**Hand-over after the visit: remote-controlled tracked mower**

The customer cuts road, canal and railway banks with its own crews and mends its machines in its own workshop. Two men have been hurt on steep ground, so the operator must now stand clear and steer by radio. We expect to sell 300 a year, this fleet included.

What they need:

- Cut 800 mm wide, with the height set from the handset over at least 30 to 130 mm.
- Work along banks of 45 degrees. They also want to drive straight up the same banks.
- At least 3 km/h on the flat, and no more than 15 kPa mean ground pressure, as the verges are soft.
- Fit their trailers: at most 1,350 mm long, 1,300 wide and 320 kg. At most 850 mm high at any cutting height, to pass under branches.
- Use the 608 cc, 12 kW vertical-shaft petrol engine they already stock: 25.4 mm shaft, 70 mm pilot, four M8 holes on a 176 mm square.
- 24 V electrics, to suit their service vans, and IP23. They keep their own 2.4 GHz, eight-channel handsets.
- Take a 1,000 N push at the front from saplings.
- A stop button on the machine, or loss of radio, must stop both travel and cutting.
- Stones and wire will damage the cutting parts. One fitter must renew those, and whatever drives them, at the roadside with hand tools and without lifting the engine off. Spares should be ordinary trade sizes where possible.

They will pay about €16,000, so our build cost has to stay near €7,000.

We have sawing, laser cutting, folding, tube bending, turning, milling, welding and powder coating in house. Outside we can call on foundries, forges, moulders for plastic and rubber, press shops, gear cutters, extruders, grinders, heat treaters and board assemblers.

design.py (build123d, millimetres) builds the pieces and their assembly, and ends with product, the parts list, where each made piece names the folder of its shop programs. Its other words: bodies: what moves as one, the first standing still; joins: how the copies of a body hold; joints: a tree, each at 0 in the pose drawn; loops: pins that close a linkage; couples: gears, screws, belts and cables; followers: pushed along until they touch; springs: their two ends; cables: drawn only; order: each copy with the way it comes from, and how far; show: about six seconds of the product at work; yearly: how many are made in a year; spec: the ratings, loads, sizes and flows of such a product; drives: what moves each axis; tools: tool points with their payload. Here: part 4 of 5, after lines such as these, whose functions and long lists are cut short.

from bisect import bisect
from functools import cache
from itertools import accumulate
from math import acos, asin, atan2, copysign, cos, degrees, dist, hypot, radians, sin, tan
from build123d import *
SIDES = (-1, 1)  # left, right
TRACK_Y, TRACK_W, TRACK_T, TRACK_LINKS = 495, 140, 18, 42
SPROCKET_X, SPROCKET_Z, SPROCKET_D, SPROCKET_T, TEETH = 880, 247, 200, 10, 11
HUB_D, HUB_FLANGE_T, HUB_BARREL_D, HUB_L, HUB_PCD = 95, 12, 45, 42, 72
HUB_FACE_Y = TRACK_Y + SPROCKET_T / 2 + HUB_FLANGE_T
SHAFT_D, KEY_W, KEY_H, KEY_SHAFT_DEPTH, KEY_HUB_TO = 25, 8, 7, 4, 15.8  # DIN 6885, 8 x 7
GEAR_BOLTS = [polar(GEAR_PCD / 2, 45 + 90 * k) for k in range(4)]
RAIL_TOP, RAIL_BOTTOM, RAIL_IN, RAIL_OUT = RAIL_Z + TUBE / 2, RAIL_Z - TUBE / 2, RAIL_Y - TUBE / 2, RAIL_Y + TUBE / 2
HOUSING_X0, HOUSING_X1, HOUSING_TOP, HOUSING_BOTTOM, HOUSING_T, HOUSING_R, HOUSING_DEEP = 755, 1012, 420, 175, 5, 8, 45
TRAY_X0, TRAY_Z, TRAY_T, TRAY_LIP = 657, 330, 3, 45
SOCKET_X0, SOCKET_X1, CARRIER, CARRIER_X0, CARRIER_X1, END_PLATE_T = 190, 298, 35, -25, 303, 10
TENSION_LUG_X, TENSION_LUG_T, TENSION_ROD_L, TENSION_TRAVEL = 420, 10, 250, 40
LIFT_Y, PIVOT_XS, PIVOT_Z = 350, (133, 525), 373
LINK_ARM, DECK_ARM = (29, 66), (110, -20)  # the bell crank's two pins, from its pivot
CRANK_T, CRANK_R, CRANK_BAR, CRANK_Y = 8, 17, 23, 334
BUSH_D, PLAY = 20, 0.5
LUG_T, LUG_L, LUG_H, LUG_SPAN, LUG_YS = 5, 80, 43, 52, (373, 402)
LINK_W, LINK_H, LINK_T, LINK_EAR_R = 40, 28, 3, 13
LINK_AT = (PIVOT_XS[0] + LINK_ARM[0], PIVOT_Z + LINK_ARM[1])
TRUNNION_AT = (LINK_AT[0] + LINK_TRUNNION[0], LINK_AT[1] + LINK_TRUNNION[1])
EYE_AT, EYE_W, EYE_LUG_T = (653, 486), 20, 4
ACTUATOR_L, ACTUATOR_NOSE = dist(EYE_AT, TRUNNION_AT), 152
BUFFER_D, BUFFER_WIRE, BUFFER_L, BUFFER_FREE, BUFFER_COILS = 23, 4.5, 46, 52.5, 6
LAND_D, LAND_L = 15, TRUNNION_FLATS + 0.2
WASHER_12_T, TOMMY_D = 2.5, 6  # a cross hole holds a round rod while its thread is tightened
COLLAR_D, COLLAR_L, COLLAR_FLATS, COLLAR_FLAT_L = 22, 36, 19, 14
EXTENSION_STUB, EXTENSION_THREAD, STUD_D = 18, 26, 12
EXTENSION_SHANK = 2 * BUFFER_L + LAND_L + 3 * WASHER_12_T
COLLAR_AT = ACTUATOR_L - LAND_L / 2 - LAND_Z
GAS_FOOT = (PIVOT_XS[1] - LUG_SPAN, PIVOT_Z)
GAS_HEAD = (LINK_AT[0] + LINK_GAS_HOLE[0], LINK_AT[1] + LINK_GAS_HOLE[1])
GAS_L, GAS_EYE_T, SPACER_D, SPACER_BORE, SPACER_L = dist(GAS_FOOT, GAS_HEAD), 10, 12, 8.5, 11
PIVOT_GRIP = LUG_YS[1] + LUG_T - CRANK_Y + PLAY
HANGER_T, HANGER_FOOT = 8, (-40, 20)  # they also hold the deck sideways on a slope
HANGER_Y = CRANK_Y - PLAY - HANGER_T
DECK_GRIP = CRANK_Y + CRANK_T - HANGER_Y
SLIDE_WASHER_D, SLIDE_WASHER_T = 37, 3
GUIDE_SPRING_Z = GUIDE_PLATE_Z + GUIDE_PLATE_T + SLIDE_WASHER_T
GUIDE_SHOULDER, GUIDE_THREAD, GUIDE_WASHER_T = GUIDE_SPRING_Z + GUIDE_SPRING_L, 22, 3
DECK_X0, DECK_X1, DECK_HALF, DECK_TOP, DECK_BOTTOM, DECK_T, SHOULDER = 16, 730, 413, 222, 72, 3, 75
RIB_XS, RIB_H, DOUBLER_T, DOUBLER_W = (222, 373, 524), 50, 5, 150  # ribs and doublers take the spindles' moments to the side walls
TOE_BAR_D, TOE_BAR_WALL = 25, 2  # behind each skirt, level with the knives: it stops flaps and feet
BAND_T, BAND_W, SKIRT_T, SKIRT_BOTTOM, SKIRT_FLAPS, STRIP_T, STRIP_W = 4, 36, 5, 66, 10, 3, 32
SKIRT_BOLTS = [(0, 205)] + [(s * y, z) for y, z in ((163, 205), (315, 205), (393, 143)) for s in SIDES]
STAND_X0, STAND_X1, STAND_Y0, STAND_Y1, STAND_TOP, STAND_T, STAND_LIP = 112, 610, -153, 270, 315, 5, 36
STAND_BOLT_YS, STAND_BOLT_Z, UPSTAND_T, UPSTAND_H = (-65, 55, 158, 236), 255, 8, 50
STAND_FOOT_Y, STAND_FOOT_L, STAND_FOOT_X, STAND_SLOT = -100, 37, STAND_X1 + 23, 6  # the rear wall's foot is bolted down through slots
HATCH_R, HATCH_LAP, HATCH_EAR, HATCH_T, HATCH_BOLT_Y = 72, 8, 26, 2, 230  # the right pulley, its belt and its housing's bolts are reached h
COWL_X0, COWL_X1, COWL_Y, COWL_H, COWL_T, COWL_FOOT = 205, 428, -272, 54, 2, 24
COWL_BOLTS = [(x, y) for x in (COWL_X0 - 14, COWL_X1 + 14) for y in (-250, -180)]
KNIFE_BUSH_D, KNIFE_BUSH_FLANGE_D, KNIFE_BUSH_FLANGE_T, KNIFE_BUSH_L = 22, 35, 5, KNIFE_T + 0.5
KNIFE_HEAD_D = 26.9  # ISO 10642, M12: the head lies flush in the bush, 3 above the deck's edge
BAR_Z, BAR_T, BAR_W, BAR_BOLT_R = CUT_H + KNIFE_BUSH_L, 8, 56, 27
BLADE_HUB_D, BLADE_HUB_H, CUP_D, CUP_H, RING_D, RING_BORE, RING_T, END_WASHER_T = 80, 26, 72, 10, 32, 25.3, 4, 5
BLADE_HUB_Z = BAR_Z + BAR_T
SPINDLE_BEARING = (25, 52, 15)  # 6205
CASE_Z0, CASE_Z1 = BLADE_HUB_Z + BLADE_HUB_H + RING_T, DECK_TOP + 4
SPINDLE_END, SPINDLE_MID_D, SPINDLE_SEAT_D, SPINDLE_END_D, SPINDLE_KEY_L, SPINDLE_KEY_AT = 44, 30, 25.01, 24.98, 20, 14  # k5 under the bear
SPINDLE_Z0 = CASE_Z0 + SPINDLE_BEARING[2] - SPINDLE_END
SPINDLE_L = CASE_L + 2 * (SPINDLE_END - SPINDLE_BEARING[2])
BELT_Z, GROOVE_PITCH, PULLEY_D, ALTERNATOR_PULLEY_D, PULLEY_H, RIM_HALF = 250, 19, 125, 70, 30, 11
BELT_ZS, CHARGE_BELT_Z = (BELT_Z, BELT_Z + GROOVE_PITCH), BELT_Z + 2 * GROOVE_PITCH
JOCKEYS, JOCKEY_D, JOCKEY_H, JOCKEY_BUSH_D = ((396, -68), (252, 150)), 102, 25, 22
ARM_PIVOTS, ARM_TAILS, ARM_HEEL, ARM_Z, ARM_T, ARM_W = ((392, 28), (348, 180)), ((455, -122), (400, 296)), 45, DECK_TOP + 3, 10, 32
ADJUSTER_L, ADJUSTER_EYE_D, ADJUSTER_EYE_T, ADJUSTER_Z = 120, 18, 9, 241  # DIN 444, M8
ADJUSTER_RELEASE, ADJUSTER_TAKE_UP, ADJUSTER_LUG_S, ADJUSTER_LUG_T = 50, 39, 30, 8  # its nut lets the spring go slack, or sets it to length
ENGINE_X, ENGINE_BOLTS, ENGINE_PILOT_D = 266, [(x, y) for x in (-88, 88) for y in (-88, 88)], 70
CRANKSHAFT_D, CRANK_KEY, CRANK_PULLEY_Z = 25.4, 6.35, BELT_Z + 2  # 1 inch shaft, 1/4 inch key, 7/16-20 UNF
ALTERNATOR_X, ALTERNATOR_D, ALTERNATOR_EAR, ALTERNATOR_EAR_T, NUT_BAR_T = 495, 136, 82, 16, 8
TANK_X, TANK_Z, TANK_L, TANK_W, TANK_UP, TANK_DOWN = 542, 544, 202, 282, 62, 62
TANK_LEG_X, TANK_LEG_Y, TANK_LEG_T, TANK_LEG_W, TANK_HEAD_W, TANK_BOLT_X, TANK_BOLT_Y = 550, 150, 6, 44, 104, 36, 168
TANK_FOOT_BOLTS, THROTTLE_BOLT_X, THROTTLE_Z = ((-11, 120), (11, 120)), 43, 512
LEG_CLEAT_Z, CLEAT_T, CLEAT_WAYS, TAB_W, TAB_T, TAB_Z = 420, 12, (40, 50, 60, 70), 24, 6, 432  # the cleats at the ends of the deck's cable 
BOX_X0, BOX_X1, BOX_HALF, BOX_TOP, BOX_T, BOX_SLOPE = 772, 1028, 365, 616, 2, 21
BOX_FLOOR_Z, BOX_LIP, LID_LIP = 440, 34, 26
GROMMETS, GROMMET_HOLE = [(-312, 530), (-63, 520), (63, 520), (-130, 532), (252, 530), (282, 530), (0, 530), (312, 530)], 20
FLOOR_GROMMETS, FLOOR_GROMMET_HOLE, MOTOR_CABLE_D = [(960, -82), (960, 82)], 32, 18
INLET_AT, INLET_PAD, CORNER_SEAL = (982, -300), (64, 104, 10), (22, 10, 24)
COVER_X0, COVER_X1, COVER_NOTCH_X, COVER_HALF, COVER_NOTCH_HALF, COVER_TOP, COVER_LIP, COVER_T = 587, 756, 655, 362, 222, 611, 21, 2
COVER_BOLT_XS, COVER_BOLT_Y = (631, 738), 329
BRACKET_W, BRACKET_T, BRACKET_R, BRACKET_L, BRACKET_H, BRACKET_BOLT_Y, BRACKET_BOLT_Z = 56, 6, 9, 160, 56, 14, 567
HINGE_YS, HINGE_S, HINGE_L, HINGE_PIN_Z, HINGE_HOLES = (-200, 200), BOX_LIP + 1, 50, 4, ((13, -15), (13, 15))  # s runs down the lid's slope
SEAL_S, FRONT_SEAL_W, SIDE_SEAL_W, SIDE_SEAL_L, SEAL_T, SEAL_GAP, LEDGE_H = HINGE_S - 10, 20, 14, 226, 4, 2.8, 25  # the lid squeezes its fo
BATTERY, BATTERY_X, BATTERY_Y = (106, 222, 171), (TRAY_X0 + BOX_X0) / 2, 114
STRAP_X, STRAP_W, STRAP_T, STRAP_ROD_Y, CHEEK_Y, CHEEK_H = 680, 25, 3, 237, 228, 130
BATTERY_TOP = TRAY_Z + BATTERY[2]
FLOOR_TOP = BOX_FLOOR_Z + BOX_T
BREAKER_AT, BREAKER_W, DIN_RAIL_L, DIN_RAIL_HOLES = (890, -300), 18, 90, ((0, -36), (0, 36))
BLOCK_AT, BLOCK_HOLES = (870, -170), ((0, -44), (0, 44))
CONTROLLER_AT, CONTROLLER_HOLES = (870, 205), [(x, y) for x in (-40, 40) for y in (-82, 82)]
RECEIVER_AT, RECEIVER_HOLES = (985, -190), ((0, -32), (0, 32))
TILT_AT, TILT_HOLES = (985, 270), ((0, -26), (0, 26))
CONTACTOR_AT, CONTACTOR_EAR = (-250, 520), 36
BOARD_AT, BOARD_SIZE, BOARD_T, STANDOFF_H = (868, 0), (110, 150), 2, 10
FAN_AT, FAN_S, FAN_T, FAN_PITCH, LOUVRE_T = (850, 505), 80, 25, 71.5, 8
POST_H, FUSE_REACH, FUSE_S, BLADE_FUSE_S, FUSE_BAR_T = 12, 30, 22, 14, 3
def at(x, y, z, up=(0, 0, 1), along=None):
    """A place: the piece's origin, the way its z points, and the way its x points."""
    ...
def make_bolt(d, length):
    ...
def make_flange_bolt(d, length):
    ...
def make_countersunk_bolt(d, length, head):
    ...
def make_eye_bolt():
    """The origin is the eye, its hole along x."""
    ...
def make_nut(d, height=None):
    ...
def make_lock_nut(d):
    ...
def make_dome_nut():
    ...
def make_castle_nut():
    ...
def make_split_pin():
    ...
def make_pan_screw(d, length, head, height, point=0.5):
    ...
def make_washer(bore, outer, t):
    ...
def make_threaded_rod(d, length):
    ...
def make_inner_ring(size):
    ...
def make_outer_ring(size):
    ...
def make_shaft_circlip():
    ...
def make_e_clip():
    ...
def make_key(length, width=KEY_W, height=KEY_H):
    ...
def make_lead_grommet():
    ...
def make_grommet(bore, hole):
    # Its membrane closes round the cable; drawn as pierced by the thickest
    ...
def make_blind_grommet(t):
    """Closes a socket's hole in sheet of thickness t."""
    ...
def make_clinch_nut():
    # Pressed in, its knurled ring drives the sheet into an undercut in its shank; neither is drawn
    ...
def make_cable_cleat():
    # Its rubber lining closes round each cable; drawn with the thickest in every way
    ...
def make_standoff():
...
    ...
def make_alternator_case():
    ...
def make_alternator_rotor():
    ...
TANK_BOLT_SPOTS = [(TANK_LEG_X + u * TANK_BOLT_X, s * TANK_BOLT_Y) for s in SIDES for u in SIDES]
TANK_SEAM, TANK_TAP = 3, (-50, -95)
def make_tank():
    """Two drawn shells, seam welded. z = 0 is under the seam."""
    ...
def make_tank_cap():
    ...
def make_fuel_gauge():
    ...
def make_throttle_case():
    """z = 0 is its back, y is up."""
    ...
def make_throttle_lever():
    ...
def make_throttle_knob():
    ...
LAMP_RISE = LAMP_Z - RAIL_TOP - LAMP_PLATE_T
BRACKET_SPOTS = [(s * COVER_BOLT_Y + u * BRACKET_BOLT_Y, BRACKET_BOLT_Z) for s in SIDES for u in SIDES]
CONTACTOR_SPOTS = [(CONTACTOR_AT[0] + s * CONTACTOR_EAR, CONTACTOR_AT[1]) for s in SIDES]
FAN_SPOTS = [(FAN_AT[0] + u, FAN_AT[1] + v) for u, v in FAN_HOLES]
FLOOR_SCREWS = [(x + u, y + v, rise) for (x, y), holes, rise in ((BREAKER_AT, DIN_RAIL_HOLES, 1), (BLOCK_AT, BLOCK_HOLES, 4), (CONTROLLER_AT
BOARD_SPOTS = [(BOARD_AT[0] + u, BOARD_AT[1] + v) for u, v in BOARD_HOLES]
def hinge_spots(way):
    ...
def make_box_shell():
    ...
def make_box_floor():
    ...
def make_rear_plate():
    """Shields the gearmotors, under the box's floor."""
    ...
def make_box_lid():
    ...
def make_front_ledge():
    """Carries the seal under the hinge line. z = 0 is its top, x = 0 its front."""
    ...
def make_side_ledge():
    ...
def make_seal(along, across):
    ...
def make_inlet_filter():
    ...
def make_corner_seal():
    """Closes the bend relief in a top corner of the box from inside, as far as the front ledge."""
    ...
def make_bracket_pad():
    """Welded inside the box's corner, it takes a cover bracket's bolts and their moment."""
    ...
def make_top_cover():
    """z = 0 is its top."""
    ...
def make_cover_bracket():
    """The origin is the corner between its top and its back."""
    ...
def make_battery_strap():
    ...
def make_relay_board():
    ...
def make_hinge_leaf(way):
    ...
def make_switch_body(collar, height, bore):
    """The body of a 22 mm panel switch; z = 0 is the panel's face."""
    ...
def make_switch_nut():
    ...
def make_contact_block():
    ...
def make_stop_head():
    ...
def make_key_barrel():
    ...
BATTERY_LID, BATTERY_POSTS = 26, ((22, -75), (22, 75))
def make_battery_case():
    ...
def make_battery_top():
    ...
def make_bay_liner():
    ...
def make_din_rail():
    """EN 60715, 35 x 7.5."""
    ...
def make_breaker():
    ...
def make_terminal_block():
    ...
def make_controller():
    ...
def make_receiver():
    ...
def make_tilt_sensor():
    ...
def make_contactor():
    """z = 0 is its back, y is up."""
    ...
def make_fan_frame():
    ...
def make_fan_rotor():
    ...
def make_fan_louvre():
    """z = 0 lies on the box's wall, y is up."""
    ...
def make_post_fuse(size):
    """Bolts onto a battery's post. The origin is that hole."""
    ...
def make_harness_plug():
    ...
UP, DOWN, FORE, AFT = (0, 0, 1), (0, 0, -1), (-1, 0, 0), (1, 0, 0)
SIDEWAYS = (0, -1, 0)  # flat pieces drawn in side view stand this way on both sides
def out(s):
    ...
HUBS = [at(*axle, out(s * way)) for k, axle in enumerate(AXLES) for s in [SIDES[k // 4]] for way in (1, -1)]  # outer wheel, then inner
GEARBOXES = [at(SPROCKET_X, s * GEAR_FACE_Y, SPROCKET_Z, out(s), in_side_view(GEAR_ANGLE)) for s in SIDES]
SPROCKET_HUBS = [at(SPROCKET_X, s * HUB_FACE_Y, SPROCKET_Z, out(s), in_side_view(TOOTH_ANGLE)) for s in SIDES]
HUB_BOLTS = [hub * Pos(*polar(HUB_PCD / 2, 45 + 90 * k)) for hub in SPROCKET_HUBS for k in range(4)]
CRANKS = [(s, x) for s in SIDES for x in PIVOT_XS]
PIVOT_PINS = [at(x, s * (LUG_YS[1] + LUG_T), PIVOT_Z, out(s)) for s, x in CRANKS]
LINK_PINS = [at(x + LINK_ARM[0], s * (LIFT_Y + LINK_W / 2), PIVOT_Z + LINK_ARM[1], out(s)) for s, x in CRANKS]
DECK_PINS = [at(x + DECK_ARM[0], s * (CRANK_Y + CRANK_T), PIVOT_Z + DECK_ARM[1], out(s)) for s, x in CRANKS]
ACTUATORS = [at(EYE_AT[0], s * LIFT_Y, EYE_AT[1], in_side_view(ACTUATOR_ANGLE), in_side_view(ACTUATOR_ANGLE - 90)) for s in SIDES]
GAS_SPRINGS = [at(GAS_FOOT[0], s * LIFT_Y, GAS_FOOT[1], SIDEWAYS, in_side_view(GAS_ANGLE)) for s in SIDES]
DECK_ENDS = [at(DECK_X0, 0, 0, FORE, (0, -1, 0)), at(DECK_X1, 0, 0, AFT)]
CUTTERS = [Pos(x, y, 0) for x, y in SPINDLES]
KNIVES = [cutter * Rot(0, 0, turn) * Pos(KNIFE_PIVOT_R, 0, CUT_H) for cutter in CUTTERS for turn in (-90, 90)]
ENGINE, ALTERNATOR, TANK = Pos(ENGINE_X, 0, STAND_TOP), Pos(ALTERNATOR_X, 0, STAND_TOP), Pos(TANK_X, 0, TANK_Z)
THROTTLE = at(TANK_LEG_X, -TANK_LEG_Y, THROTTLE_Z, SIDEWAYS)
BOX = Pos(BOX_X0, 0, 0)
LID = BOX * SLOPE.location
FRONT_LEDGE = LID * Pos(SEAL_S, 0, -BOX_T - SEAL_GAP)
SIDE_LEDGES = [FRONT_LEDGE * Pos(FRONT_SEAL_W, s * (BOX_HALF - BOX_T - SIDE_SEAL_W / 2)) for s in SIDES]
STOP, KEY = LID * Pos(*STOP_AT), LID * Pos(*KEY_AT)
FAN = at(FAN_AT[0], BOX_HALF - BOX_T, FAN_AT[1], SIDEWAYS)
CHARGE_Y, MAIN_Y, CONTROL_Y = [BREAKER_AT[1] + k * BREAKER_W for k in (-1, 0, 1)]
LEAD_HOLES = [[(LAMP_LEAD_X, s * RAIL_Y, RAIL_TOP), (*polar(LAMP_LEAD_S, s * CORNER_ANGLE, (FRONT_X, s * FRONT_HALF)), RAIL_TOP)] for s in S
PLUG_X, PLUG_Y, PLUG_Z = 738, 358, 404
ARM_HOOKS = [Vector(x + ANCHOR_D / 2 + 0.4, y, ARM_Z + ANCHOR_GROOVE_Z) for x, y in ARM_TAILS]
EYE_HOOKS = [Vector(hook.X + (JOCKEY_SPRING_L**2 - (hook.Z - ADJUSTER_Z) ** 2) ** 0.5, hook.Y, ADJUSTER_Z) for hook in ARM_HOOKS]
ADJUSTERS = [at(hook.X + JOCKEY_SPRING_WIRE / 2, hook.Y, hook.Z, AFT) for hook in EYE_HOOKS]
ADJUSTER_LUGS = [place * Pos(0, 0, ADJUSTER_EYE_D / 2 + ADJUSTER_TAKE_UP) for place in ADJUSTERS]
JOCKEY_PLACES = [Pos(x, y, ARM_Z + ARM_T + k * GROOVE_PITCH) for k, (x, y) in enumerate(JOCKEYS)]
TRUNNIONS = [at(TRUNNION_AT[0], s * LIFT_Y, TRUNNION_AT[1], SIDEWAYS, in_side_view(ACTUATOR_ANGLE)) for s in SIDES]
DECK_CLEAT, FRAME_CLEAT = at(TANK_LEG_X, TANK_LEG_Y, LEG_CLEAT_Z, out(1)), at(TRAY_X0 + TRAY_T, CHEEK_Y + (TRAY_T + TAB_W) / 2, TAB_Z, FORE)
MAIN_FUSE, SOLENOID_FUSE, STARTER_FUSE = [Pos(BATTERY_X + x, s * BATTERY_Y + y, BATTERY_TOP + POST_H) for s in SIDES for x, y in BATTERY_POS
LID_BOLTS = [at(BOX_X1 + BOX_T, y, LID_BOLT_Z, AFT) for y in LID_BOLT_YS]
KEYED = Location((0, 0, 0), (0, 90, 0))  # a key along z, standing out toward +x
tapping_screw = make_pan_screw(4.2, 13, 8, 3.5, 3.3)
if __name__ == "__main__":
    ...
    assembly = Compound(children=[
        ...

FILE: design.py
        *[place * Pos(x, y, HOUSING_T) * make_bolt(10, 25) for place in GEARBOXES for x, y in GEAR_BOLTS],  # Gearbox bolt
        *[hub * Pos(SHAFT_D / 2 - KEY_SHAFT_DEPTH, 0, -HUB_L / 2) * KEYED * make_key(DRIVE_KEY_L) for hub in SPROCKET_HUBS],  # Drive key
        *[hub * make_sprocket_hub() for hub in SPROCKET_HUBS],  # Sprocket hub
        *[hub * Pos(0, 0, TRACK_Y - HUB_FACE_Y) * make_sprocket() for hub in SPROCKET_HUBS],  # Sprocket
        *[place * make_bolt(10, 35) for place in HUB_BOLTS],  # Sprocket bolt
        *[place * Pos(0, 0, -HUB_FLANGE_T - SPROCKET_T) * Rot(180, 0, 0) * make_lock_nut(10) for place in HUB_BOLTS],  # Sprocket nut
        *[hub * make_washer(17, 30, 3) for hub in SPROCKET_HUBS],  # Hub washer
        *[hub * Pos(0, 0, 3) * make_castle_nut() for hub in SPROCKET_HUBS],  # Castle nut
        *[hub * Pos(12.4, 0, 18.5) * KEYED * make_split_pin() for hub in SPROCKET_HUBS],  # Split pin
        *[at(0, s * TRACK_Y, 0, SIDEWAYS) * make_track() for s in SIDES],  # Track

        *[at(x, s * (CRANK_Y + CRANK_T / 2), PIVOT_Z, SIDEWAYS) * make_bell_crank() for s, x in CRANKS],  # Bell crank
        *[at(x, s * (CRANK_Y - PLAY), PIVOT_Z, out(s)) * make_pivot_bush() for s, x in CRANKS],  # Pivot bush
        *[at(x + LINK_ARM[0], s * (CRANK_Y - PLAY), PIVOT_Z + LINK_ARM[1], out(s)) * make_link_bush() for s, x in CRANKS],  # Link bush
        *[place * make_pivot_pin() for place in PIVOT_PINS],  # Pivot pin
        *[place * make_link_pin() for place in LINK_PINS],  # Link pin
        *[place * make_deck_pin() for place in DECK_PINS],  # Deck pin
        *[place * Pos(0, 0, -grip - PLAY - 1.2) * Rot(0, 0, 180) * make_e_clip() for pins, grip in ((PIVOT_PINS, PIVOT_GRIP), (LINK_PINS, LINK_W), (DECK_PINS, DECK_GRIP)) for place in pins],  # E-clip
        *[Pos(LINK_AT[0], s * LIFT_Y, LINK_AT[1]) * make_lift_link() for s in SIDES],  # Lift link
        *[Pos(TRUNNION_AT[0], s * LIFT_Y, TRUNNION_AT[1]) * make_trunnion_fork() for s in SIDES],  # Trunnion fork
        *[place * make_trunnion() for place in TRUNNIONS],  # Trunnion
        *[place * Rot(turn, 0, 0) * Pos(0, 0, TRUNNION_GROOVE_Z + 0.05) * make_shaft_circlip() for place in TRUNNIONS for turn in (0, 180)],  # Trunnion clip
        *[place * make_actuator_body() for place in ACTUATORS],  # Actuator body
        *[place * make_actuator_motor() for place in ACTUATORS],  # Actuator motor
        *[place * make_actuator_rod() for place in ACTUATORS],  # Actuator rod
        *[place * Pos(0, 0, COLLAR_AT) * make_rod_extension() for place in ACTUATORS],  # Rod extension
        *[place * Pos(0, 0, COLLAR_AT) * make_buffer_collar() for place in ACTUATORS],  # Buffer collar
        *[place * Pos(0, 0, z) * make_buffer_spring() for place in ACTUATORS for z in (COLLAR_AT, ACTUATOR_L + LAND_L / 2 + WASHER_12_T)],  # Buffer spring
        *[place * Pos(0, 0, z) * make_washer(13, 24, WASHER_12_T) for place in ACTUATORS for z in (COLLAR_AT + BUFFER_L, ACTUATOR_L + LAND_L / 2, COLLAR_AT + EXTENSION_SHANK - WASHER_12_T)],  # Buffer washer
        *[place * Pos(0, 0, COLLAR_AT + EXTENSION_SHANK) * make_lock_nut(12) for place in ACTUATORS],  # Buffer nut
        *[at(EYE_AT[0], s * (LIFT_Y + EYE_W / 2 + PLAY + EYE_LUG_T), EYE_AT[1], out(s)) * make_bolt(8, 40) for s in SIDES],  # Eye bolt
        *[at(EYE_AT[0], s * (LIFT_Y - EYE_W / 2 - PLAY - EYE_LUG_T), EYE_AT[1], out(-s)) * make_lock_nut(8) for s in SIDES],  # Eye nut
        *[place * make_gas_tube() for place in GAS_SPRINGS],  # Gas spring tube
        *[place * make_gas_rod() for place in GAS_SPRINGS],  # Gas spring rod
        *[at(GAS_FOOT[0], s * (LIFT_Y - GAS_EYE_T / 2 - PLAY), GAS_FOOT[1], out(-s)) * make_bolt(8, 45) for s in SIDES],  # Gas foot bolt
        *[at(GAS_HEAD[0], s * (LIFT_Y + LINK_W / 2), GAS_HEAD[1], out(s)) * make_bolt(8, 50) for s in SIDES],  # Gas head bolt
        *[at(x, s * (LIFT_Y + y), z, out(s)) * make_eye_spacer() for s in SIDES for (x, z), y in ((GAS_FOOT, GAS_EYE_T / 2 + 0.1), (GAS_HEAD, GAS_EYE_T / 2 + PLAY), (GAS_HEAD, -GAS_EYE_T / 2 - PLAY - SPACER_L))],  # Eye spacer
        *[at(GAS_FOOT[0], s * LUG_YS[0], GAS_FOOT[1], out(-s)) * make_nut(8) for s in SIDES],  # Gas jam nut
        *[at(GAS_FOOT[0], s * (LUG_YS[0] + LUG_T), GAS_FOOT[1], out(s)) * make_lock_nut(8) for s in SIDES],  # Gas foot nut
        *[at(GAS_HEAD[0], s * (LIFT_Y - LINK_W / 2), GAS_HEAD[1], out(-s)) * make_lock_nut(8) for s in SIDES],  # Gas head nut
        *[Pos(x, y, DECK_TOP) * make_guide_rod() for x, y in GUIDE_SPOTS],  # Guide rod
        *[Pos(x, y, GUIDE_SPRING_Z - SLIDE_WASHER_T) * make_slide_washer() for x, y in GUIDE_SPOTS],  # Slide washer
        *[Pos(x, y, GUIDE_SPRING_Z) * make_stop_sleeve() for x, y in GUIDE_SPOTS],  # Stop sleeve
        *[Pos(x, y, GUIDE_SPRING_Z) * make_guide_spring() for x, y in GUIDE_SPOTS],  # Guide spring
        *[Pos(x, y, z) * make_washer(13, 37, GUIDE_WASHER_T) for z in (GUIDE_SHOULDER, DECK_TOP - DECK_T - GUIDE_WASHER_T) for x, y in GUIDE_SPOTS],  # Guide washer
        *[at(x, y, z, way) * make_lock_nut(12) for z, way in ((DECK_TOP - DECK_T - GUIDE_WASHER_T, DOWN), (GUIDE_SHOULDER + GUIDE_WASHER_T, UP)) for x, y in GUIDE_SPOTS],  # Guide nut

        Pos(0, 0, DECK_TOP) * make_deck_shell(),  # Deck shell-1
        *[at(x, 0, 0, AFT) * make_deck_rib() for x in RIB_XS],  # Deck rib
        *[cutter * Pos(0, 0, DECK_TOP - DECK_T) * Rot(0, 0, 180 * k) * make_spindle_doubler() for k, cutter in enumerate(CUTTERS)],  # Spindle doubler
        *[at(x, TOE_BAR_L / 2, DECK_BOTTOM + TOE_BAR_D / 2, SIDEWAYS) * make_toe_bar() for x in (DECK_X0 + TOE_BAR_D / 2, DECK_X1 - TOE_BAR_D / 2)],  # Toe bar
        *[end * make_end_band() for end in DECK_ENDS],  # End band
        *[end * Pos(0, 0, BAND_T) * make_skirt() for end in DECK_ENDS],  # Skirt
        *[end * Pos(0, 0, BAND_T + SKIRT_T) * make_skirt_strip() for end in DECK_ENDS],  # Skirt strip
        *[end * Pos(y, z, BAND_T + SKIRT_T + STRIP_T) * make_flange_bolt(6, 20) for end in DECK_ENDS for y, z in SKIRT_BOLTS],  # Skirt bolt
        *[end * at(y, z, 0, DOWN) * make_lock_nut(6) for end in DECK_ENDS for y, z in SKIRT_BOLTS],  # Skirt nut
        *[at(PIVOT_XS[0] + DECK_ARM[0], s * (HANGER_Y + HANGER_T / 2), PIVOT_Z + DECK_ARM[1], SIDEWAYS) * make_hanger() for s in SIDES],  # Hanger
        *[at(PIVOT_XS[1] + DECK_ARM[0], s * (HANGER_Y + HANGER_T / 2), PIVOT_Z + DECK_ARM[1], SIDEWAYS) * make_rear_hanger() for s in SIDES],  # Rear hanger
        *[place * make_upstand() for place in (at(STAND_X0 + STAND_T, 0, DECK_TOP, AFT), at(STAND_FOOT_X - (STAND_BOLT_Z - DECK_TOP), 0, DECK_TOP - DECK_T, DOWN, (0, 1, 0)))],  # Upstand
        Pos(0, 0, STAND_TOP) * make_engine_stand(),  # Engine stand-1
        *[place * make_flange_bolt(8, 16) for place in [at(STAND_X0, y, STAND_BOLT_Z, FORE) for y in STAND_BOLT_YS] + [Pos(x, y, DECK_TOP + STAND_T) for x, y in FOOT_SPOTS]],  # Stand bolt
        Pos(0, 0, DECK_TOP) * make_pulley_cowl(),  # Pulley cowl-1
        *[Pos(x, y, DECK_TOP + COWL_T) * make_flange_bolt(6, 10) for x, y in COWL_BOLTS],  # Cowl bolt
        *[at(x, y, DECK_TOP - DECK_T, DOWN) * make_clinch_nut() for x, y in COWL_BOLTS],  # Cowl nut
        at(ENGINE_X, 0, DECK_TOP - DECK_T, DOWN) * make_blind_grommet(DECK_T),  # Deck plug-1
        Pos(0, 0, STAND_TOP) * make_hatch_cover(),  # Hatch cover-1
        *[Pos(x, y, STAND_TOP + HATCH_T) * make_flange_bolt(6, 16) for x, y in HATCH_BOLTS],  # Hatch bolt
        *[at(x, y, STAND_TOP - STAND_T, DOWN) * make_clinch_nut() for x, y in HATCH_BOLTS],  # Hatch nut
        *[cutter * Pos(0, 0, DECK_TOP - DECK_T - DOUBLER_T) * make_spindle_housing() for cutter in CUTTERS],  # Spindle housing
        *[Pos(x, y, DECK_TOP) * make_flange_bolt(8, 20) for x, y in CASE_SPOTS],  # Housing bolt
        *[cutter * Pos(0, 0, SPINDLE_Z0 + SPINDLE_L / 2) * make_spindle() for cutter in CUTTERS],  # Spindle
        *[cutter * Pos(0, 0, z) * make_inner_ring(SPINDLE_BEARING) for cutter in CUTTERS for z in (CASE_Z0, CASE_Z1 - SPINDLE_BEARING[2])],  # Spindle bearing inner
        *[cutter * Pos(0, 0, z) * make_outer_ring(SPINDLE_BEARING) for cutter in CUTTERS for z in (CASE_Z0, CASE_Z1 - SPINDLE_BEARING[2])],  # Spindle bearing outer
        *[cutter * Pos(0, 0, z) * make_spacer_ring() for cutter in CUTTERS for z in (CASE_Z0 - RING_T, CASE_Z1)],  # Spacer ring
        *[cutter * Pos(SHAFT_D / 2 - KEY_SHAFT_DEPTH, 0, z) * KEYED * make_key(SPINDLE_KEY_L) for cutter in CUTTERS for z in (SPINDLE_Z0 + SPINDLE_KEY_AT, SPINDLE_Z0 + SPINDLE_L - SPINDLE_KEY_AT)],  # Spindle key
        CUTTERS[0] * Pos(0, 0, CASE_Z1 + RING_T) * make_spindle_pulley(0),  # Spindle pulley-1
        CUTTERS[1] * Pos(0, 0, CASE_Z1 + RING_T) * make_spindle_pulley(1),  # Dished pulley-1
        *[place * make_end_washer() for place in [cutter * Pos(0, 0, CASE_Z1 + RING_T + PULLEY_H) for cutter in CUTTERS] + [Pos(ENGINE_X, 0, CRANK_PULLEY_Z - END_WASHER_T)]],  # End washer
        *[cutter * Pos(0, 0, CASE_Z1 + RING_T + PULLEY_H + END_WASHER_T) * make_bolt(10, 25) for cutter in CUTTERS],  # Pulley bolt
        *[cutter * Pos(0, 0, BLADE_HUB_Z) * make_blade_hub() for cutter in CUTTERS],  # Blade hub
        *[cutter * Pos(0, 0, BAR_Z) * make_blade_bar() for cutter in CUTTERS],  # Blade bar
        *[cutter * at(0, y, BAR_Z, DOWN) * make_bolt(10, 25) for cutter in CUTTERS for y in (0, -BAR_BOLT_R, BAR_BOLT_R)],  # Bar bolt
        *[place * make_knife() for place in KNIVES],  # Knife
        *[place * make_knife_bush() for place in KNIVES],  # Knife bush
        *[place * at(0, 0, -KNIFE_BUSH_FLANGE_T, DOWN) * make_countersunk_bolt(12, 35, KNIFE_HEAD_D) for place in KNIVES],  # Knife bolt
        *[place * Pos(0, 0, KNIFE_BUSH_L + BAR_T) * make_lock_nut(12) for place in KNIVES],  # Knife nut
        *[Pos(x, y, DECK_TOP) * make_arm_post() for x, y in ARM_PIVOTS],  # Arm post
        Pos(*ARM_PIVOTS[0], ARM_Z) * make_jockey_arm(),  # Jockey arm-1
        Pos(*ARM_PIVOTS[1], ARM_Z) * make_jockey_crank(),  # Jockey crank-1
        *[Pos(x, y, DECK_TOP + ARM_POST_H) * make_washer(8.4, 24, 2) for x, y in ARM_PIVOTS],  # Arm washer
        *[Pos(x, y, DECK_TOP + ARM_POST_H + 2) * make_bolt(8, 16) for x, y in ARM_PIVOTS],  # Arm bolt
        *[place * make_anchor_pin() for place in (Pos(*ARM_STOP, DECK_TOP - DECK_T), *[Pos(x, y, ARM_Z) for x, y in ARM_TAILS])],  # Anchor pin
        *[Plane(a, x_dir=out(1), z_dir=b - a).location * make_jockey_spring() for a, b in zip(ARM_HOOKS, EYE_HOOKS)],  # Jockey spring
        *[place * make_adjuster_lug() for place in ADJUSTER_LUGS],  # Adjuster lug
        *[place * make_eye_bolt() for place in ADJUSTERS],  # Adjuster bolt
        *[place * Pos(0, 0, ADJUSTER_LUG_T) * make_lock_nut(8) for place in ADJUSTER_LUGS],  # Adjuster nut
        Pos(*JOCKEYS[1], ARM_Z + ARM_T) * make_jockey_spacer(),  # Jockey spacer-1
        *[place * make_jockey_bush() for place in JOCKEY_PLACES],  # Jockey bush
        *[place * make_jockey_pulley() for place in JOCKEY_PLACES],  # Jockey pulley
        JOCKEY_PLACES[0] * Pos(0, 0, JOCKEY_H) * make_bolt(10, 35),  # Jockey bolt-1
        JOCKEY_PLACES[1] * Pos(0, 0, JOCKEY_H) * make_bolt(10, 55),  # Long jockey bolt-1
        Pos(0, 0, BELT_ZS[0]) * make_cutter_belt(0),  # Cutter belt-1
        Pos(0, 0, BELT_ZS[1]) * make_cutter_belt(1),  # Long cutter belt-1
        Pos(0, 0, CHARGE_BELT_Z) * make_charge_belt(),  # Charge belt-1

        ENGINE * make_crankcase(),  # Crankcase-1
        ENGINE * make_crankshaft(),  # Crankshaft-1
        ENGINE * make_shroud(),  # Shroud-1
        ENGINE * make_fan_screen(),  # Fan screen-1
        ENGINE * make_air_cleaner(),  # Air cleaner-1
        ENGINE * make_valve_cover(),  # Valve cover-1
        ENGINE * make_carburettor(),  # Carburettor-1
        ENGINE * make_starter(),  # Starter-1
        ENGINE * make_oil_pipes(),  # Oil pipes-1
        ENGINE * make_filler_cap(),  # Filler cap-1
        ENGINE * make_drain_plug(),  # Drain plug-1
        ENGINE * make_fuel_filter(),  # Fuel filter-1
        ENGINE * make_silencer(),  # Silencer-1
        *[ENGINE * at(x, y, -STAND_T, DOWN) * make_flange_bolt(8, 25) for x, y in ENGINE_BOLTS],  # Engine bolt
        ENGINE * Pos(CRANKSHAFT_D / 2 - CRANK_KEY / 2, 0, (CRANK_END + CRANK_SHOULDER) / 2) * KEYED * make_key(CRANK_KEY_L, CRANK_KEY, CRANK_KEY),  # Crank key-1
        Pos(ENGINE_X, 0, CRANK_PULLEY_Z) * make_crank_pulley(),  # Crank pulley-1
        at(ENGINE_X, 0, CRANK_PULLEY_Z - END_WASHER_T, DOWN) * make_bolt(11.11, 25.4),  # Crank bolt-1
        ALTERNATOR * make_alternator_case(),  # Alternator case-1
        ALTERNATOR * make_alternator_rotor(),  # Alternator rotor-1
        ALTERNATOR * Pos(0, 0, -STAND_T - NUT_BAR_T) * make_nut_bar(),  # Nut bar-1
        *[ALTERNATOR * Pos(0, s * ALTERNATOR_EAR, ALTERNATOR_EAR_T) * make_flange_bolt(8, 30) for s in SIDES],  # Alternator bolt
        *[at(TANK_LEG_X, s * TANK_LEG_Y, STAND_TOP, UP, (s, 0, 0)) * make_tank_leg() for s in SIDES],  # Tank leg
        at(TANK_LEG_X + TANK_LEG_W / 2, 0, 0, AFT) * make_tank_brace(),  # Tank brace-1
        *[Pos(x, y, STAND_TOP + TANK_LEG_T) * make_flange_bolt(6, 16) for x, y in TANK_FOOT_SPOTS],  # Tank leg bolt
        *[at(x, y, STAND_TOP - STAND_T, DOWN) * make_clinch_nut() for x, y in TANK_FOOT_SPOTS],  # Tank leg nut
        FRAME_CLEAT * Pos(0, 0, -TAB_T) * make_cleat_tab(),  # Cleat tab-1
        *[place * make_cable_cleat() for place in (DECK_CLEAT, FRAME_CLEAT)],  # Cable cleat
        *[place * Pos(0, 0, CLEAT_T) * make_flange_bolt(6, 20) for place in (DECK_CLEAT, FRAME_CLEAT)],  # Cleat bolt
        TANK * make_tank(),  # Tank-1
        TANK * make_tank_cap(),  # Tank cap-1
        TANK * make_fuel_gauge(),  # Fuel gauge-1
        *[Pos(x, y, TANK_Z + TANK_SEAM) * make_flange_bolt(6, 10) for x, y in TANK_BOLT_SPOTS],  # Tank bolt
        THROTTLE * make_throttle_case(),  # Throttle case-1
        THROTTLE * make_throttle_lever(),  # Throttle lever-1
        THROTTLE * make_throttle_knob(),  # Throttle knob-1
        *[THROTTLE * Pos(s * THROTTLE_BOLT_X, 0, 2) * make_flange_bolt(6, 10) for s in SIDES],  # Throttle bolt

        BOX * make_box_shell(),  # Box shell-1
        BOX * make_box_floor(),  # Box floor-1
        at(BOX_X1 - 3 * BOX_T, 0, RAIL_TOP, AFT) * make_rear_plate(),  # Rear plate-1
        BOX * make_box_lid(),  # Box lid-1

        *[LID * Pos(HINGE_S, y) * make_hinge_leaf(-1) for y in HINGE_YS],  # Fixed leaf
        *[LID * Pos(HINGE_S, y) * make_hinge_leaf(1) for y in HINGE_YS],  # Lid leaf
        *[LID * Pos(s, y, 1.5) * make_pan_screw(4.2, 9.5, 8, 3.5, 3.3) for way in SIDES for s, y in hinge_spots(way)],  # Hinge screw
        *[place * make_flange_bolt(6, 10) for place in LID_BOLTS],  # Lid bolt
        *[place * at(0, 0, -2 * BOX_T, DOWN) * make_clinch_nut() for place in LID_BOLTS],  # Lid nut
        FRONT_LEDGE * make_front_ledge(),  # Front ledge-1
        *[place * make_side_ledge() for place in SIDE_LEDGES],  # Side ledge
        FRONT_LEDGE * make_seal(FRONT_SEAL_W, 2 * (BOX_HALF - BOX_T)),  # Front seal-1
        *[place * make_seal(SIDE_SEAL_L, SIDE_SEAL_W) for place in SIDE_LEDGES],  # Side seal
        *[BOX * Pos(0, s * (BOX_HALF - BOX_T - CORNER_SEAL[1] / 2)) * make_corner_seal() for s in SIDES],  # Corner seal
        Pos(*INLET_AT, FLOOR_TOP) * make_inlet_filter(),  # Inlet filter-1
        STOP * make_switch_body(56, 8, 18),  # Stop collar-1
        STOP * make_stop_head(),  # Stop head-1
        STOP * Pos(0, 0, -BOX_T - 6) * make_switch_nut(),  # Stop nut-1
        STOP * make_contact_block(),  # Stop contacts-1
        KEY * make_switch_body(30, 7, 19),  # Key bezel-1
        KEY * make_key_barrel(),  # Key barrel-1
        KEY * Pos(0, 0, -BOX_T - 6) * make_switch_nut(),  # Key nut-1
        KEY * make_contact_block(),  # Key contacts-1
        *[Pos(BOX_X0, s * COVER_BOLT_Y, COVER_TOP - COVER_T) * make_cover_bracket() for s in SIDES],  # Cover bracket
        *[at(BOX_X0 - BRACKET_T, y, z, FORE) * make_flange_bolt(8, 16) for y, z in BRACKET_SPOTS],  # Bracket bolt
        *[at(BOX_X0 + BOX_T, s * COVER_BOLT_Y, BRACKET_BOLT_Z, AFT) * make_bracket_pad() for s in SIDES],  # Bracket pad
        Pos(BOX_X0, 0, COVER_TOP) * make_top_cover(),  # Top cover-1
        *[Pos(x, s * COVER_BOLT_Y, COVER_TOP) * make_flange_bolt(6, 10) for s in SIDES for x in COVER_BOLT_XS],  # Cover bolt
        *[Pos(BATTERY_X, s * BATTERY_Y, TRAY_Z) * make_battery_case() for s in SIDES],  # Battery case
        *[Pos(BATTERY_X, s * BATTERY_Y, TRAY_Z) * make_battery_top() for s in SIDES],  # Battery top
        *[Pos(BATTERY_X, s * BATTERY_Y, TRAY_Z) * make_bay_liner() for s in SIDES],  # Bay liner
        Pos(STRAP_X, 0, BATTERY_TOP) * make_battery_strap(),  # Battery strap-1
        *[Pos(STRAP_X, s * STRAP_ROD_Y, BATTERY_TOP + STRAP_T + 6) * make_threaded_rod(6, 192) for s in SIDES],  # Strap rod
        *[Pos(STRAP_X, s * STRAP_ROD_Y, BATTERY_TOP + STRAP_T) * make_dome_nut() for s in SIDES],  # Strap dome nut
        *[at(STRAP_X, s * STRAP_ROD_Y, TRAY_Z - TRAY_T, DOWN) * make_lock_nut(6) for s in SIDES],  # Strap nut
        *[at(BOX_X0, y, z, FORE) * make_grommet(10, GROMMET_HOLE) for y, z in GROMMETS],  # Grommet
        *[Pos(x, y, FLOOR_TOP) * make_grommet(MOTOR_CABLE_D, FLOOR_GROMMET_HOLE) for x, y in FLOOR_GROMMETS],  # Floor grommet
        *[Pos(hole) * make_lead_grommet() for holes in LEAD_HOLES for hole in holes],  # Lead grommet
        Pos(*BREAKER_AT, FLOOR_TOP) * make_din_rail(),  # DIN rail-1
        Pos(BREAKER_AT[0], CHARGE_Y, FLOOR_TOP) * make_breaker(),  # Charge breaker-1
        Pos(BREAKER_AT[0], MAIN_Y, FLOOR_TOP) * make_breaker(),  # Main breaker-1
        Pos(BREAKER_AT[0], CONTROL_Y, FLOOR_TOP) * make_breaker(),  # Control breaker-1
        Pos(*BLOCK_AT, FLOOR_TOP) * make_terminal_block(),  # Terminal block-1
        Pos(*CONTROLLER_AT, FLOOR_TOP) * make_controller(),  # Motor controller-1
        Pos(*RECEIVER_AT, FLOOR_TOP) * make_receiver(),  # Receiver-1
        Pos(*TILT_AT, FLOOR_TOP) * make_tilt_sensor(),  # Tilt sensor-1
        *[Pos(x, y, FLOOR_TOP + rise) * tapping_screw for x, y, rise in FLOOR_SCREWS],  # Floor screw
        at(BOX_X0 + BOX_T, *CONTACTOR_AT, AFT) * make_contactor(),  # Contactor-1
        *[at(BOX_X0, y, z, FORE) * make_pan_screw(5, 12, 9.5, 2.75) for y, z in CONTACTOR_SPOTS],  # Contactor screw
        *[at(BOX_X0 + BOX_T + 3, y, z, AFT) * make_lock_nut(5) for y, z in CONTACTOR_SPOTS],  # Contactor nut
        *[Pos(x, y, FLOOR_TOP) * make_standoff() for x, y in BOARD_SPOTS],  # Standoff
        Pos(*BOARD_AT, FLOOR_TOP + STANDOFF_H) * make_relay_board(),  # Relay board-1
        *[at(x, y, z, way) * make_pan_screw(3, 6, 5.6, 2.4) for z, way in ((BOX_FLOOR_Z, DOWN), (FLOOR_TOP + STANDOFF_H + BOARD_T, UP)) for x, y in BOARD_SPOTS],  # Board screw
        FAN * make_fan_frame(),  # Fan frame-1
        FAN * make_fan_rotor(),  # Fan rotor-1
        FAN * Pos(0, 0, -BOX_T) * make_fan_louvre(),  # Fan louvre-1
        *[at(x, BOX_HALF + LOUVRE_T, z, out(1)) * make_pan_screw(4, 40, 8, 3.1) for x, z in FAN_SPOTS],  # Fan screw
        *[at(x, BOX_HALF - BOX_T - FAN_T, z, SIDEWAYS) * make_lock_nut(4) for x, z in FAN_SPOTS],  # Fan nut
        *[Pos(PLUG_X, s * PLUG_Y, PLUG_Z) * make_harness_plug() for s in SIDES],  # Harness plug
        STARTER_FUSE * make_post_fuse(FUSE_S),  # Starter fuse-1
        MAIN_FUSE * make_post_fuse(FUSE_S),  # Main fuse-1
        SOLENOID_FUSE * make_post_fuse(BLADE_FUSE_S),  # Solenoid fuse-1
        *[place * Pos(0, 0, FUSE_BAR_T) * make_flange_bolt(6, 10) for place in (STARTER_FUSE, MAIN_FUSE, SOLENOID_FUSE)],  # Fuse bolt
    ])

# ---------------------------------------------------------------- product

ORANGE, BLACK, BRIGHT, YELLOW_ZINC = "#ee5f1c paint", "#17181a paint", "zinc steel", "#c4a94e steel"
S235, S355, DC01, C45, FREE_STEEL = "mild steel S235", "structural steel S355", "steel DC01", "steel C45", "free-cutting steel 11SMnPb30"
PITCH = {3: 0.5, 4: 0.7, 5: 0.8, 6: 1, 8: 1.25, 10: 1.5, 11.11: 1.27, 12: 1.75, 16: 2}


def thread(male, d, start, end, pitch=None):
    return {"male": male, "d": d, "pitch": pitch or PITCH[d], "from": list(start), "to": list(end)}


def made(material, finish, names, **more):
    return {name: {"folder": name.lower().replace(" ", "_"), "material": material, "finish": finish, **more} for name in names.split(", ")}


def standard(size, names, **more):
    return {name: {"bought": size, **more} for name in names.split(", ")}


def unit(sold_as, *parts):
    """The parts (name, finish, material, grams, threads...) of one bought unit."""
    return {name: {"bought": sold_as, "finish": finish, "material": material, "grams": grams, **({"threads": threads} if threads else {})} for name, finish, material, grams, *threads in parts}


def hardware(sold_as, names, grams, *threads, finish=BRIGHT):
    return unit(sold_as, *[(name, finish, "steel", grams, *threads) for name in names.split(", ")])


def rubber(sold_as, name, grams):
    return {name: {"bought": sold_as, "finish": "black rubber", "material": "rubber", "grams": grams, "flexible": True}}


def flange_bolts(d, length, grams, names, finish=YELLOW_ZINC):
    return hardware(f"serrated flange bolt DIN 6921 M{d}x{length}", names, grams, thread(True, d, (0, 0, 0), (0, 0, -length)), finish=finish)


PIECES = {
    **made(S235, ORANGE, "Front bar, Corner tube, Rail, Rear tube, Beam, Post, Brace, Brace packer, Rail gusset, Upright, Tension socket, Battery tray, Battery cheek, Cleat tab, Bracket pad"),
    **made(S355, ORANGE, "Left housing, Right housing"),
    **made(S235, ORANGE, "Pivot lug, Actuator lug, Tension lug, Guide plate, Lamp plate, Lower bar, Top bar, Left hoop, Right hoop, Guard plate"),
    **made(DC01, ORANGE, "Box shell, Box floor, Box lid, Rear plate, Front ledge, Side ledge"),
    **made(S235, BLACK, "Axle sleeve, Idler carrier, Carrier end, Bell crank, Pivot bush, Link bush, Lift link, Trunnion fork, Deck shell, End band, Skirt strip, Hanger, Upstand"),
    **made(S235, BLACK, "Arm post, Anchor pin, Jockey arm, Engine stand, Tank leg, Battery strap"),
    **made(DC01, BLACK, "Pulley cowl, Hatch cover, Top cover"),
    **made(C45, BLACK, "Sprocket"),
    **made(S355, BLACK, "Blade bar, Cover bracket"),
    **made(S235, BLACK, "Deck rib, Spindle doubler, Toe bar, Rear hanger, Idler cheek, Jockey crank, Adjuster lug, Tank brace"),
    **made("wear steel 450 HB", "blackened steel", "Knife"),
    **made(C45, BRIGHT, "Axle, Sprocket hub, Link pin, Deck pin, Trunnion, Rod extension, Blade hub"),
    **made("alloy steel 42CrMo4", BRIGHT, "Pivot pin"),
    **made(C45, "blackened steel", "Knife bush"),
    **made(C45, "steel", "Spindle"),
    **made(FREE_STEEL, BRIGHT, "Cap washer, Eye spacer, Spacer ring, Guide rod, Buffer collar, Jockey spacer"),
    **made(S235, BRIGHT, "Slide washer, Stop sleeve, End washer, Nut bar"),
    **made("spring steel", BRIGHT, "Buffer spring, Guide spring"),
    **made("spring steel", "blackened steel", "Jockey spring"),
    **made("cast iron", "cast iron", "Spindle housing"),
    **made("PBT-GF30", "#151516 plastic", "Road wheel, Idler"),
    **made("rubber NR", "#232324 rubber", "Skirt"),
    **made("FR4", "green plastic", "Relay board"),

    **unit("rubber track 140 x 60 x 42 with steel cords", ("Track", "#303032 rubber", "rubber", 15000)),
    **unit("brushless gear motor 24 V 1000 W 3000 rpm, 32:1, with Hall sensors and 24 V spring brake",
           ("Gearbox", "#1b1b1d paint", "aluminium", 4300, *[thread(False, 10, (x, y, 0), (x, y, -24)) for x, y in GEAR_BOLTS]),
           ("Track motor", "#1b1b1d paint", "steel", 6000),
           ("Output shaft", "steel", "steel", 750, thread(True, 16, (0, 0, HUB_SHOULDER + HUB_L - 1), (0, 0, HUB_SHOULDER + HUB_L + 25), 1.5))),
    **unit("linear actuator 24 V 4 A 2000 N 6 mm/s, stroke 80, self-locking, with adjustable limit switches",
           ("Actuator body", "aluminium", "aluminium", 520), ("Actuator motor", "#a39a7c steel", "steel", 420),
           ("Actuator rod", "stainless steel", "stainless steel", 210, thread(False, 12, (0, 0, COLLAR_AT - COLLAR_L), (0, 0, COLLAR_AT - COLLAR_L - EXTENSION_STUB - 4)))),
    **unit("gas spring 8/18 with eyes, stroke 100, 285 long, 400 N", ("Gas spring tube", BLACK, "steel", 130), ("Gas spring rod", "chrome", "steel", 60)),
    **unit("petrol engine 608 cc 12 kW, vertical shaft, with 12 V starter and silencer",
           ("Crankcase", "#8d8c88 aluminium", "aluminium", 29500, *[thread(False, 8, (x, y, 0), (x, y, 26)) for x, y in ENGINE_BOLTS]),
           ("Crankshaft", "steel", "steel", 1350, thread(False, 11.11, (0, 0, CRANK_END), (0, 0, CRANK_END + 30))),
           ("Shroud", "#1e1e20 plastic", "PP", 1500), ("Fan screen", "#161617 plastic", "PP", 200), ("Air cleaner", "#222224 plastic", "PP", 700),
           ("Valve cover", "#8d8c88 aluminium", "aluminium", 350), ("Carburettor", "aluminium", "aluminium", 550), ("Starter", BLACK, "steel", 1000),
           ("Oil pipes", "#141415 plastic", "PA6", 300), ("Filler cap", "#f0b400 plastic", "PA6", 30), ("Drain plug", "#f07d14 plastic", "PA6", 10),
           ("Fuel filter", "white plastic", "PA6", 20), ("Silencer", "blackened steel", "steel", 2800)),
    **unit("alternator 28 V 70 A with regulator and A pulley",
           ("Alternator case", "aluminium", "aluminium", 4700), ("Alternator rotor", "steel", "steel", 780)),
    **unit("steel petrol tank 6 l with vented cap, gauge and tap", ("Tank", "#d81626 paint", "steel", 1700), ("Tank cap", "#161617 plastic", "PA6", 60), ("Fuel gauge", "#161617 plastic", "PA6", 30)),
    **unit("throttle control with friction lever", ("Throttle case", BRIGHT, "steel", 170), ("Throttle lever", BRIGHT, "steel", 25), ("Throttle knob", "#161617 plastic", "PP", 20)),
    **unit("LED work lamp 24 V 12 W, IP67", ("Lamp body", BLACK, "aluminium", 220), ("Lamp lens", "chrome", "PC", 40), ("Lamp foot", BLACK, "steel", 40, thread(True, 8, (0, -LAMP_RISE, 0), (0, -LAMP_RISE - 14, 0)))),
    **unit("V pulley B 125, bore 25", ("Spindle pulley", "cast iron", "cast iron", 1150)),
    **unit("dished V pulley B 125, bore 25", ("Dished pulley", "cast iron", "cast iron", 1200)),
    **unit("3-groove V pulley A/B 125, bore 25.4", ("Crank pulley", "cast iron", "cast iron", 2700)),
    **unit("V idler pulley B 102 with sealed bearing", ("Jockey pulley", BRIGHT, "steel", 420), ("Jockey bush", "steel", "steel", 60)),
    **unit("cogged V-belt BX33, 17 x 11 x 882", ("Cutter belt", "black rubber", "rubber", 150)),
    **unit("cogged V-belt BX38, 17 x 11 x 1009", ("Long cutter belt", "black rubber", "rubber", 170)),
    **unit("cogged V-belt AX29, 13 x 8 x 767", ("Charge belt", "black rubber", "rubber", 85)),
    **unit("sealed lead battery 12 V 40 Ah, with a handle", ("Battery case", "#12707c plastic", "ABS", 10600), ("Battery top", "#161617 plastic", "ABS", 400, *[thread(False, 6, (x, y, BATTERY[2] + POST_H), (x, y, BATTERY[2])) for x, y in BATTERY_POSTS])),
    **unit("emergency stop button 22 mm, 2 NC, 10 A, twist release", ("Stop collar", "#f0c000 plastic", "PA6", 14), ("Stop head", "#d41a1a plastic", "PA6", 14), ("Stop nut", "black plastic", "PA6", 3), ("Stop contacts", "black plastic", "PA6", 30)),
    **unit("key switch 22 mm, off-on-arm with spring return from arm, 10 A", ("Key bezel", "chrome", "zinc", 30), ("Key barrel", "chrome", "zinc", 25), ("Key nut", "black plastic", "PA6", 3), ("Key contacts", "black plastic", "PA6", 30)),
    **unit("friction hinge 50 x 40, 2.5 N m", ("Fixed leaf", BRIGHT, "steel", 24), ("Lid leaf", BRIGHT, "steel", 16)),
    **unit("fan 24 V 2 W, 80 x 25", ("Fan frame", "black plastic", "PBT", 50), ("Fan rotor", "black plastic", "PBT", 35)),
    **unit("DIN rail EN 60715, 35 x 7.5", ("DIN rail", BRIGHT, "steel", 25)),
    **unit("DC circuit breaker 24 V 125 A", ("Main breaker", "light grey plastic", "PA6", 150)),
    **unit("DC circuit breaker 24 V 80 A", ("Charge breaker", "light grey plastic", "PA6", 150)),
    **unit("DC circuit breaker 24 V 20 A", ("Control breaker", "light grey plastic", "PA6", 120)),
    **unit("distribution block 24 V 125 A, 2 poles", ("Terminal block", "light grey plastic", "PA6", 190)),
    **unit("programmable dual brushless motor controller 24 V, 2 x 100 A peak, with brake outputs and analogue inputs", ("Motor controller", "aluminium", "aluminium", 1100)),
    **unit("radio receiver 2.4 GHz 5 V, 8 channels, fail-safe", ("Receiver", "black plastic", "ABS", 30)),
    **unit("tilt sensor 5 V, 2 axes, +-60 degrees, analogue outputs", ("Tilt sensor", "black plastic", "ABS", 35)),
    **unit("DC contactor 24 V 200 A", ("Contactor", "black plastic", "PA6", 380)),
    **unit("sealed harness plug and socket, 4 poles, 15 A", ("Harness plug", "white plastic", "PA6", 25)),
    **rubber("membrane grommet with cord grip, for a 20 hole and cables to 10", "Grommet", 2),
    **rubber("membrane grommet with cord grip, for a 32 hole and cables to 18", "Floor grommet", 4),
    **rubber("push-in grommet, bore 6, for a 10 hole in a 3 mm wall", "Lead grommet", 0.5),
    **rubber("blind grommet for a 50 hole in 3 mm sheet", "Deck plug", 10),
    **unit("self-adhesive EPDM foam strip 20 x 4", ("Front seal", "black foam", "foam", 8)),
    **unit("self-adhesive EPDM foam strip 14 x 4", ("Side seal", "black foam", "foam", 2)),
    **unit("self-adhesive EPDM foam strip 20 x 10", ("Corner seal", "black foam", "foam", 1)),
    **unit("self-adhesive EPDM foam strip 30 x 1.5", ("Bay liner", "black foam", "foam", 5)),
    **unit("filter foam pad 64 x 104 x 10, with an adhesive rim", ("Inlet filter", "black foam", "foam", 2)),
    **unit("4-way cable cleat, rubber-lined, a cord grip for 5 to 8 mm", ("Cable cleat", "black plastic", "PA6", 16)),
    **unit("rain louvre 80 x 80", ("Fan louvre", "black plastic", "ABS", 22)),
    **unit("battery terminal fuse MRBF 58 V 150 A, with its holder and boot", ("Starter fuse", "black plastic", "PA6", 40)),
    **unit("battery terminal fuse MRBF 58 V 175 A, with its holder and boot", ("Main fuse", "black plastic", "PA6", 40)),
    **unit("battery terminal holder with a blade fuse, 32 V 5 A, sealed", ("Solenoid fuse", "black plastic", "PA6", 20)),
    **unit("ribbed tube plug 40 x 40", ("Tube plug", "black plastic", "LDPE", 12)),

    **unit("BEARING 6204-2RS", ("Wheel bearing inner", "steel", "steel", 30), ("Wheel bearing outer", "steel", "steel", 76)),
    **unit("BEARING 6205-2RS C3", ("Spindle bearing inner", "steel", "steel", 38), ("Spindle bearing outer", "steel", "steel", 90)),
    **standard("ISO4017 M10x20", "Axle bolt", finish=YELLOW_ZINC),
    **standard("ISO4017 M10x25", "Gearbox bolt, Pulley bolt, Bar bolt"),
    **standard("ISO4017 M10x35", "Sprocket bolt, Jockey bolt", finish=YELLOW_ZINC),
    **standard("ISO4017 M10x55", "Long jockey bolt", finish=YELLOW_ZINC),
    **standard("ISO10642 M12x35", "Knife bolt"),
    **standard("ISO4017 M8x16", "Arm bolt"),
    **standard("ISO4017 M8x40", "Eye bolt"),
    **standard("ISO4017 M8x45", "Gas foot bolt"),
    **standard("ISO4017 M8x50", "Gas head bolt"),
    **standard("ISO10511 M4", "Fan nut"),
    **standard("ISO4032 M8", "Gas jam nut"),
    **standard("ISO4032 M16", "Tension nut"),
    **standard("ISO4035 M16", "Rod lock nut"),
    **standard("ISO7040 M5", "Contactor nut"),
    **standard("ISO7040 M6", "Strap nut, Skirt nut"),
    **standard("ISO7040 M8", "Eye nut, Gas foot nut, Gas head nut, Lamp nut, Adjuster nut"),
    **standard("ISO7040 M10", "Sprocket nut"),
    **standard("ISO7040 M12", "Buffer nut, Guide nut, Knife nut"),
    **standard("DIN1587 M6", "Strap dome nut"),
    **standard("ISO7089 M12", "Buffer washer"),
    **standard("ISO7089 M16", "Hub washer"),
    **standard("DIN6799 9", "E-clip"),
    **standard(f"ROD M16x{TENSION_ROD_L}", "Tension rod"),
    **standard("ROD M6x192", "Strap rod"),
    **standard("TAPPING 4.2x9.5", "Hinge screw"),
    **standard("TAPPING 4.2x13", "Floor screw"),
    **standard("CLINCH M6", "Cowl nut, Hatch nut, Tank leg nut, Lid nut"),
    **standard("ISO7045 M3x6", "Board screw"),
    **standard("ISO7045 M4x40", "Fan screw"),
    **standard("ISO7380 M5x12", "Contactor screw"),
    **flange_bolts(6, 10, 6, "Cowl bolt, Tank bolt, Throttle bolt, Cover bolt, Lid bolt, Fuse bolt"),
    **flange_bolts(6, 16, 7, "Tank leg bolt, Hatch bolt"),
    **flange_bolts(6, 20, 8, "Skirt bolt, Cleat bolt", BRIGHT),
    **flange_bolts(8, 20, 16, "Housing bolt"),
    **flange_bolts(8, 16, 14, "Stand bolt, Bracket bolt"),
    **flange_bolts(8, 30, 19, "Alternator bolt"),
    **flange_bolts(8, 25, 18, "Engine bolt"),
    **hardware("hexagon bolt 7/16-20 UNF x 1", "Crank bolt", 30, thread(True, 11.11, (0, 0, 0), (0, 0, -25.4))),
    **hardware("castle nut DIN 935 M16x1.5", "Castle nut", 38, thread(False, 16, (0, 0, 0), (0, 0, 13), 1.5), finish=YELLOW_ZINC),
    **hardware("split pin ISO 1234 4 x 30", "Split pin", 1.4),
    "Circlip": {"bought": "bore circlip DIN 472 47 x 1.75", "finish": "blackened steel", "material": "spring steel", "grams": 7, "flexible": True},
    "Trunnion clip": {"bought": "shaft circlip DIN 471 25 x 1.2", "finish": "blackened steel", "material": "spring steel", "grams": 2, "flexible": True},
    **hardware(f"eye bolt DIN 444 LB M8x{ADJUSTER_L}", "Adjuster bolt", 50, thread(True, 8, (0, 0, ADJUSTER_EYE_D), (0, 0, ADJUSTER_L))),
    **hardware("parallel key DIN 6885 8 x 7 x 32", "Drive key", 13, finish="steel"),
    **hardware("parallel key DIN 6885 8 x 7 x 20", "Spindle key", 8, finish="steel"),
    **hardware("square key 6.35 x 40", "Crank key", 12, finish="steel"),
    **hardware("large washer ISO 7093 M12", "Guide washer", 22),
    **hardware("large washer ISO 7093 M8", "Arm washer", 6),
    **hardware("hexagon standoff M3 x 10", "Standoff", 2, thread(False, 3, (0, 0, 0), (0, 0, STANDOFF_H))),
}
PIECES["Carrier end"]["threads"] = [thread(False, 16, (0, 0, 0), (0, 0, END_PLATE_T))]


def kit(k, names):
    """The k-th set of copies, counted from 0; "4 Bolt" stands for four of them."""
    sets = [(int(name.split()[0]), name.split(" ", 1)[1]) if name[0].isdigit() else (1, name) for name in names.split(", ")]
    return [f"{name}-{k * count + i + 1}" for count, name in sets for i in range(count)]


def one(k, name):
    return f"{name}-{k + 1}"


HANDS = list(enumerate(zip(SIDES, ("left", "right"))))
CRANK_NAMES = [f"{hand} {end} crank" for hand in ("left", "right") for end in ("front", "rear")]
WHEEL_NAMES = [f"{hand} {row} {station}" for hand in ("left", "right") for station in ("idler", "wheel 1", "wheel 2", "wheel 3") for row in ("outer", "inner")]
WHEELS = [one(h // 8 * 2 + h % 8, "Idler") if h % 8 < 2 else one(h // 8 * 6 + h % 8 - 2, "Road wheel") for h in range(len(HUBS))]
ENGINE_PARTS = "Crankcase, Shroud, Fan screen, Air cleaner, Valve cover, Carburettor, Starter, Oil pipes, Filler cap, Drain plug, Fuel filter, Silencer"
CUTTER_PULLEYS, CUTTER_BELTS = kit(0, "Spindle pulley, Dished pulley"), kit(0, "Cutter belt, Long cutter belt")
JOCKEY_ARMS, JOCKEY_BOLTS, JOCKEY_SPACERS = kit(0, "Jockey arm, Jockey crank"), kit(0, "Jockey bolt, Long jockey bolt"), ([], ["Jockey spacer-1"])

# The lamps tilt on their own bolts, and the alternator slides 8 each way in its slots; both are then bolted fast, and stand here as fixed
BODIES = {
    "frame": kit(0, "Front bar"),
    "deck": kit(0, "Deck shell, 2 End band, 2 Skirt, 2 Skirt strip, 14 Skirt bolt, 14 Skirt nut, 2 Hanger, 2 Rear hanger, 2 Upstand, Engine stand, 8 Stand bolt, Pulley cowl, 4 Cowl bolt, 2 Guide rod, 4 Guide washer, 4 Guide nut")
    + kit(0, "3 Deck rib, 2 Spindle doubler, 2 Toe bar, 2 Spindle housing, 8 Housing bolt, 4 Spindle bearing outer")
    + kit(0, "2 Arm post, 2 Arm washer, 2 Arm bolt, Anchor pin, 2 Adjuster lug, 2 Jockey spring, Cutter belt, Long cutter belt, Charge belt")
    + kit(0, ENGINE_PARTS + ", 4 Engine bolt, Alternator case, 2 Alternator bolt, 2 Tank leg, 4 Tank leg bolt, Tank, Tank cap, Fuel gauge, 4 Tank bolt, Throttle case, 2 Throttle bolt")
    + kit(0, "4 Cowl nut, 4 Tank leg nut, Tank brace, Deck plug, Hatch cover, 2 Hatch bolt, 2 Hatch nut, Nut bar, Cable cleat, Cleat bolt"),
    "lid": kit(0, "Box lid, 2 Lid leaf, Stop collar, Stop nut, Stop contacts, Key bezel, Key nut, Key contacts") + kit(1, "4 Hinge screw"),
    "fan": ["Fan rotor-1"],
    "crankshaft": kit(0, "Crankshaft, Crank key, Crank pulley, Crank bolt") + ["End washer-3"],
    "alternator": ["Alternator rotor-1"],
    "throttle": kit(0, "Throttle lever, Throttle knob"),
    "stop button": ["Stop head-1"],
    "key": ["Key barrel-1"],
    **{name: [WHEELS[h], *kit(h, "2 Wheel bearing outer, Circlip")] for h, name in enumerate(WHEEL_NAMES)},
    **{name: kit(c, "Bell crank, Pivot bush, Link bush, Deck pin") + kit(8 + c, "E-clip") for c, name in enumerate(CRANK_NAMES)},
    **{f"knife {n + 1}": kit(n, "Knife") for n in range(len(KNIVES))},
}
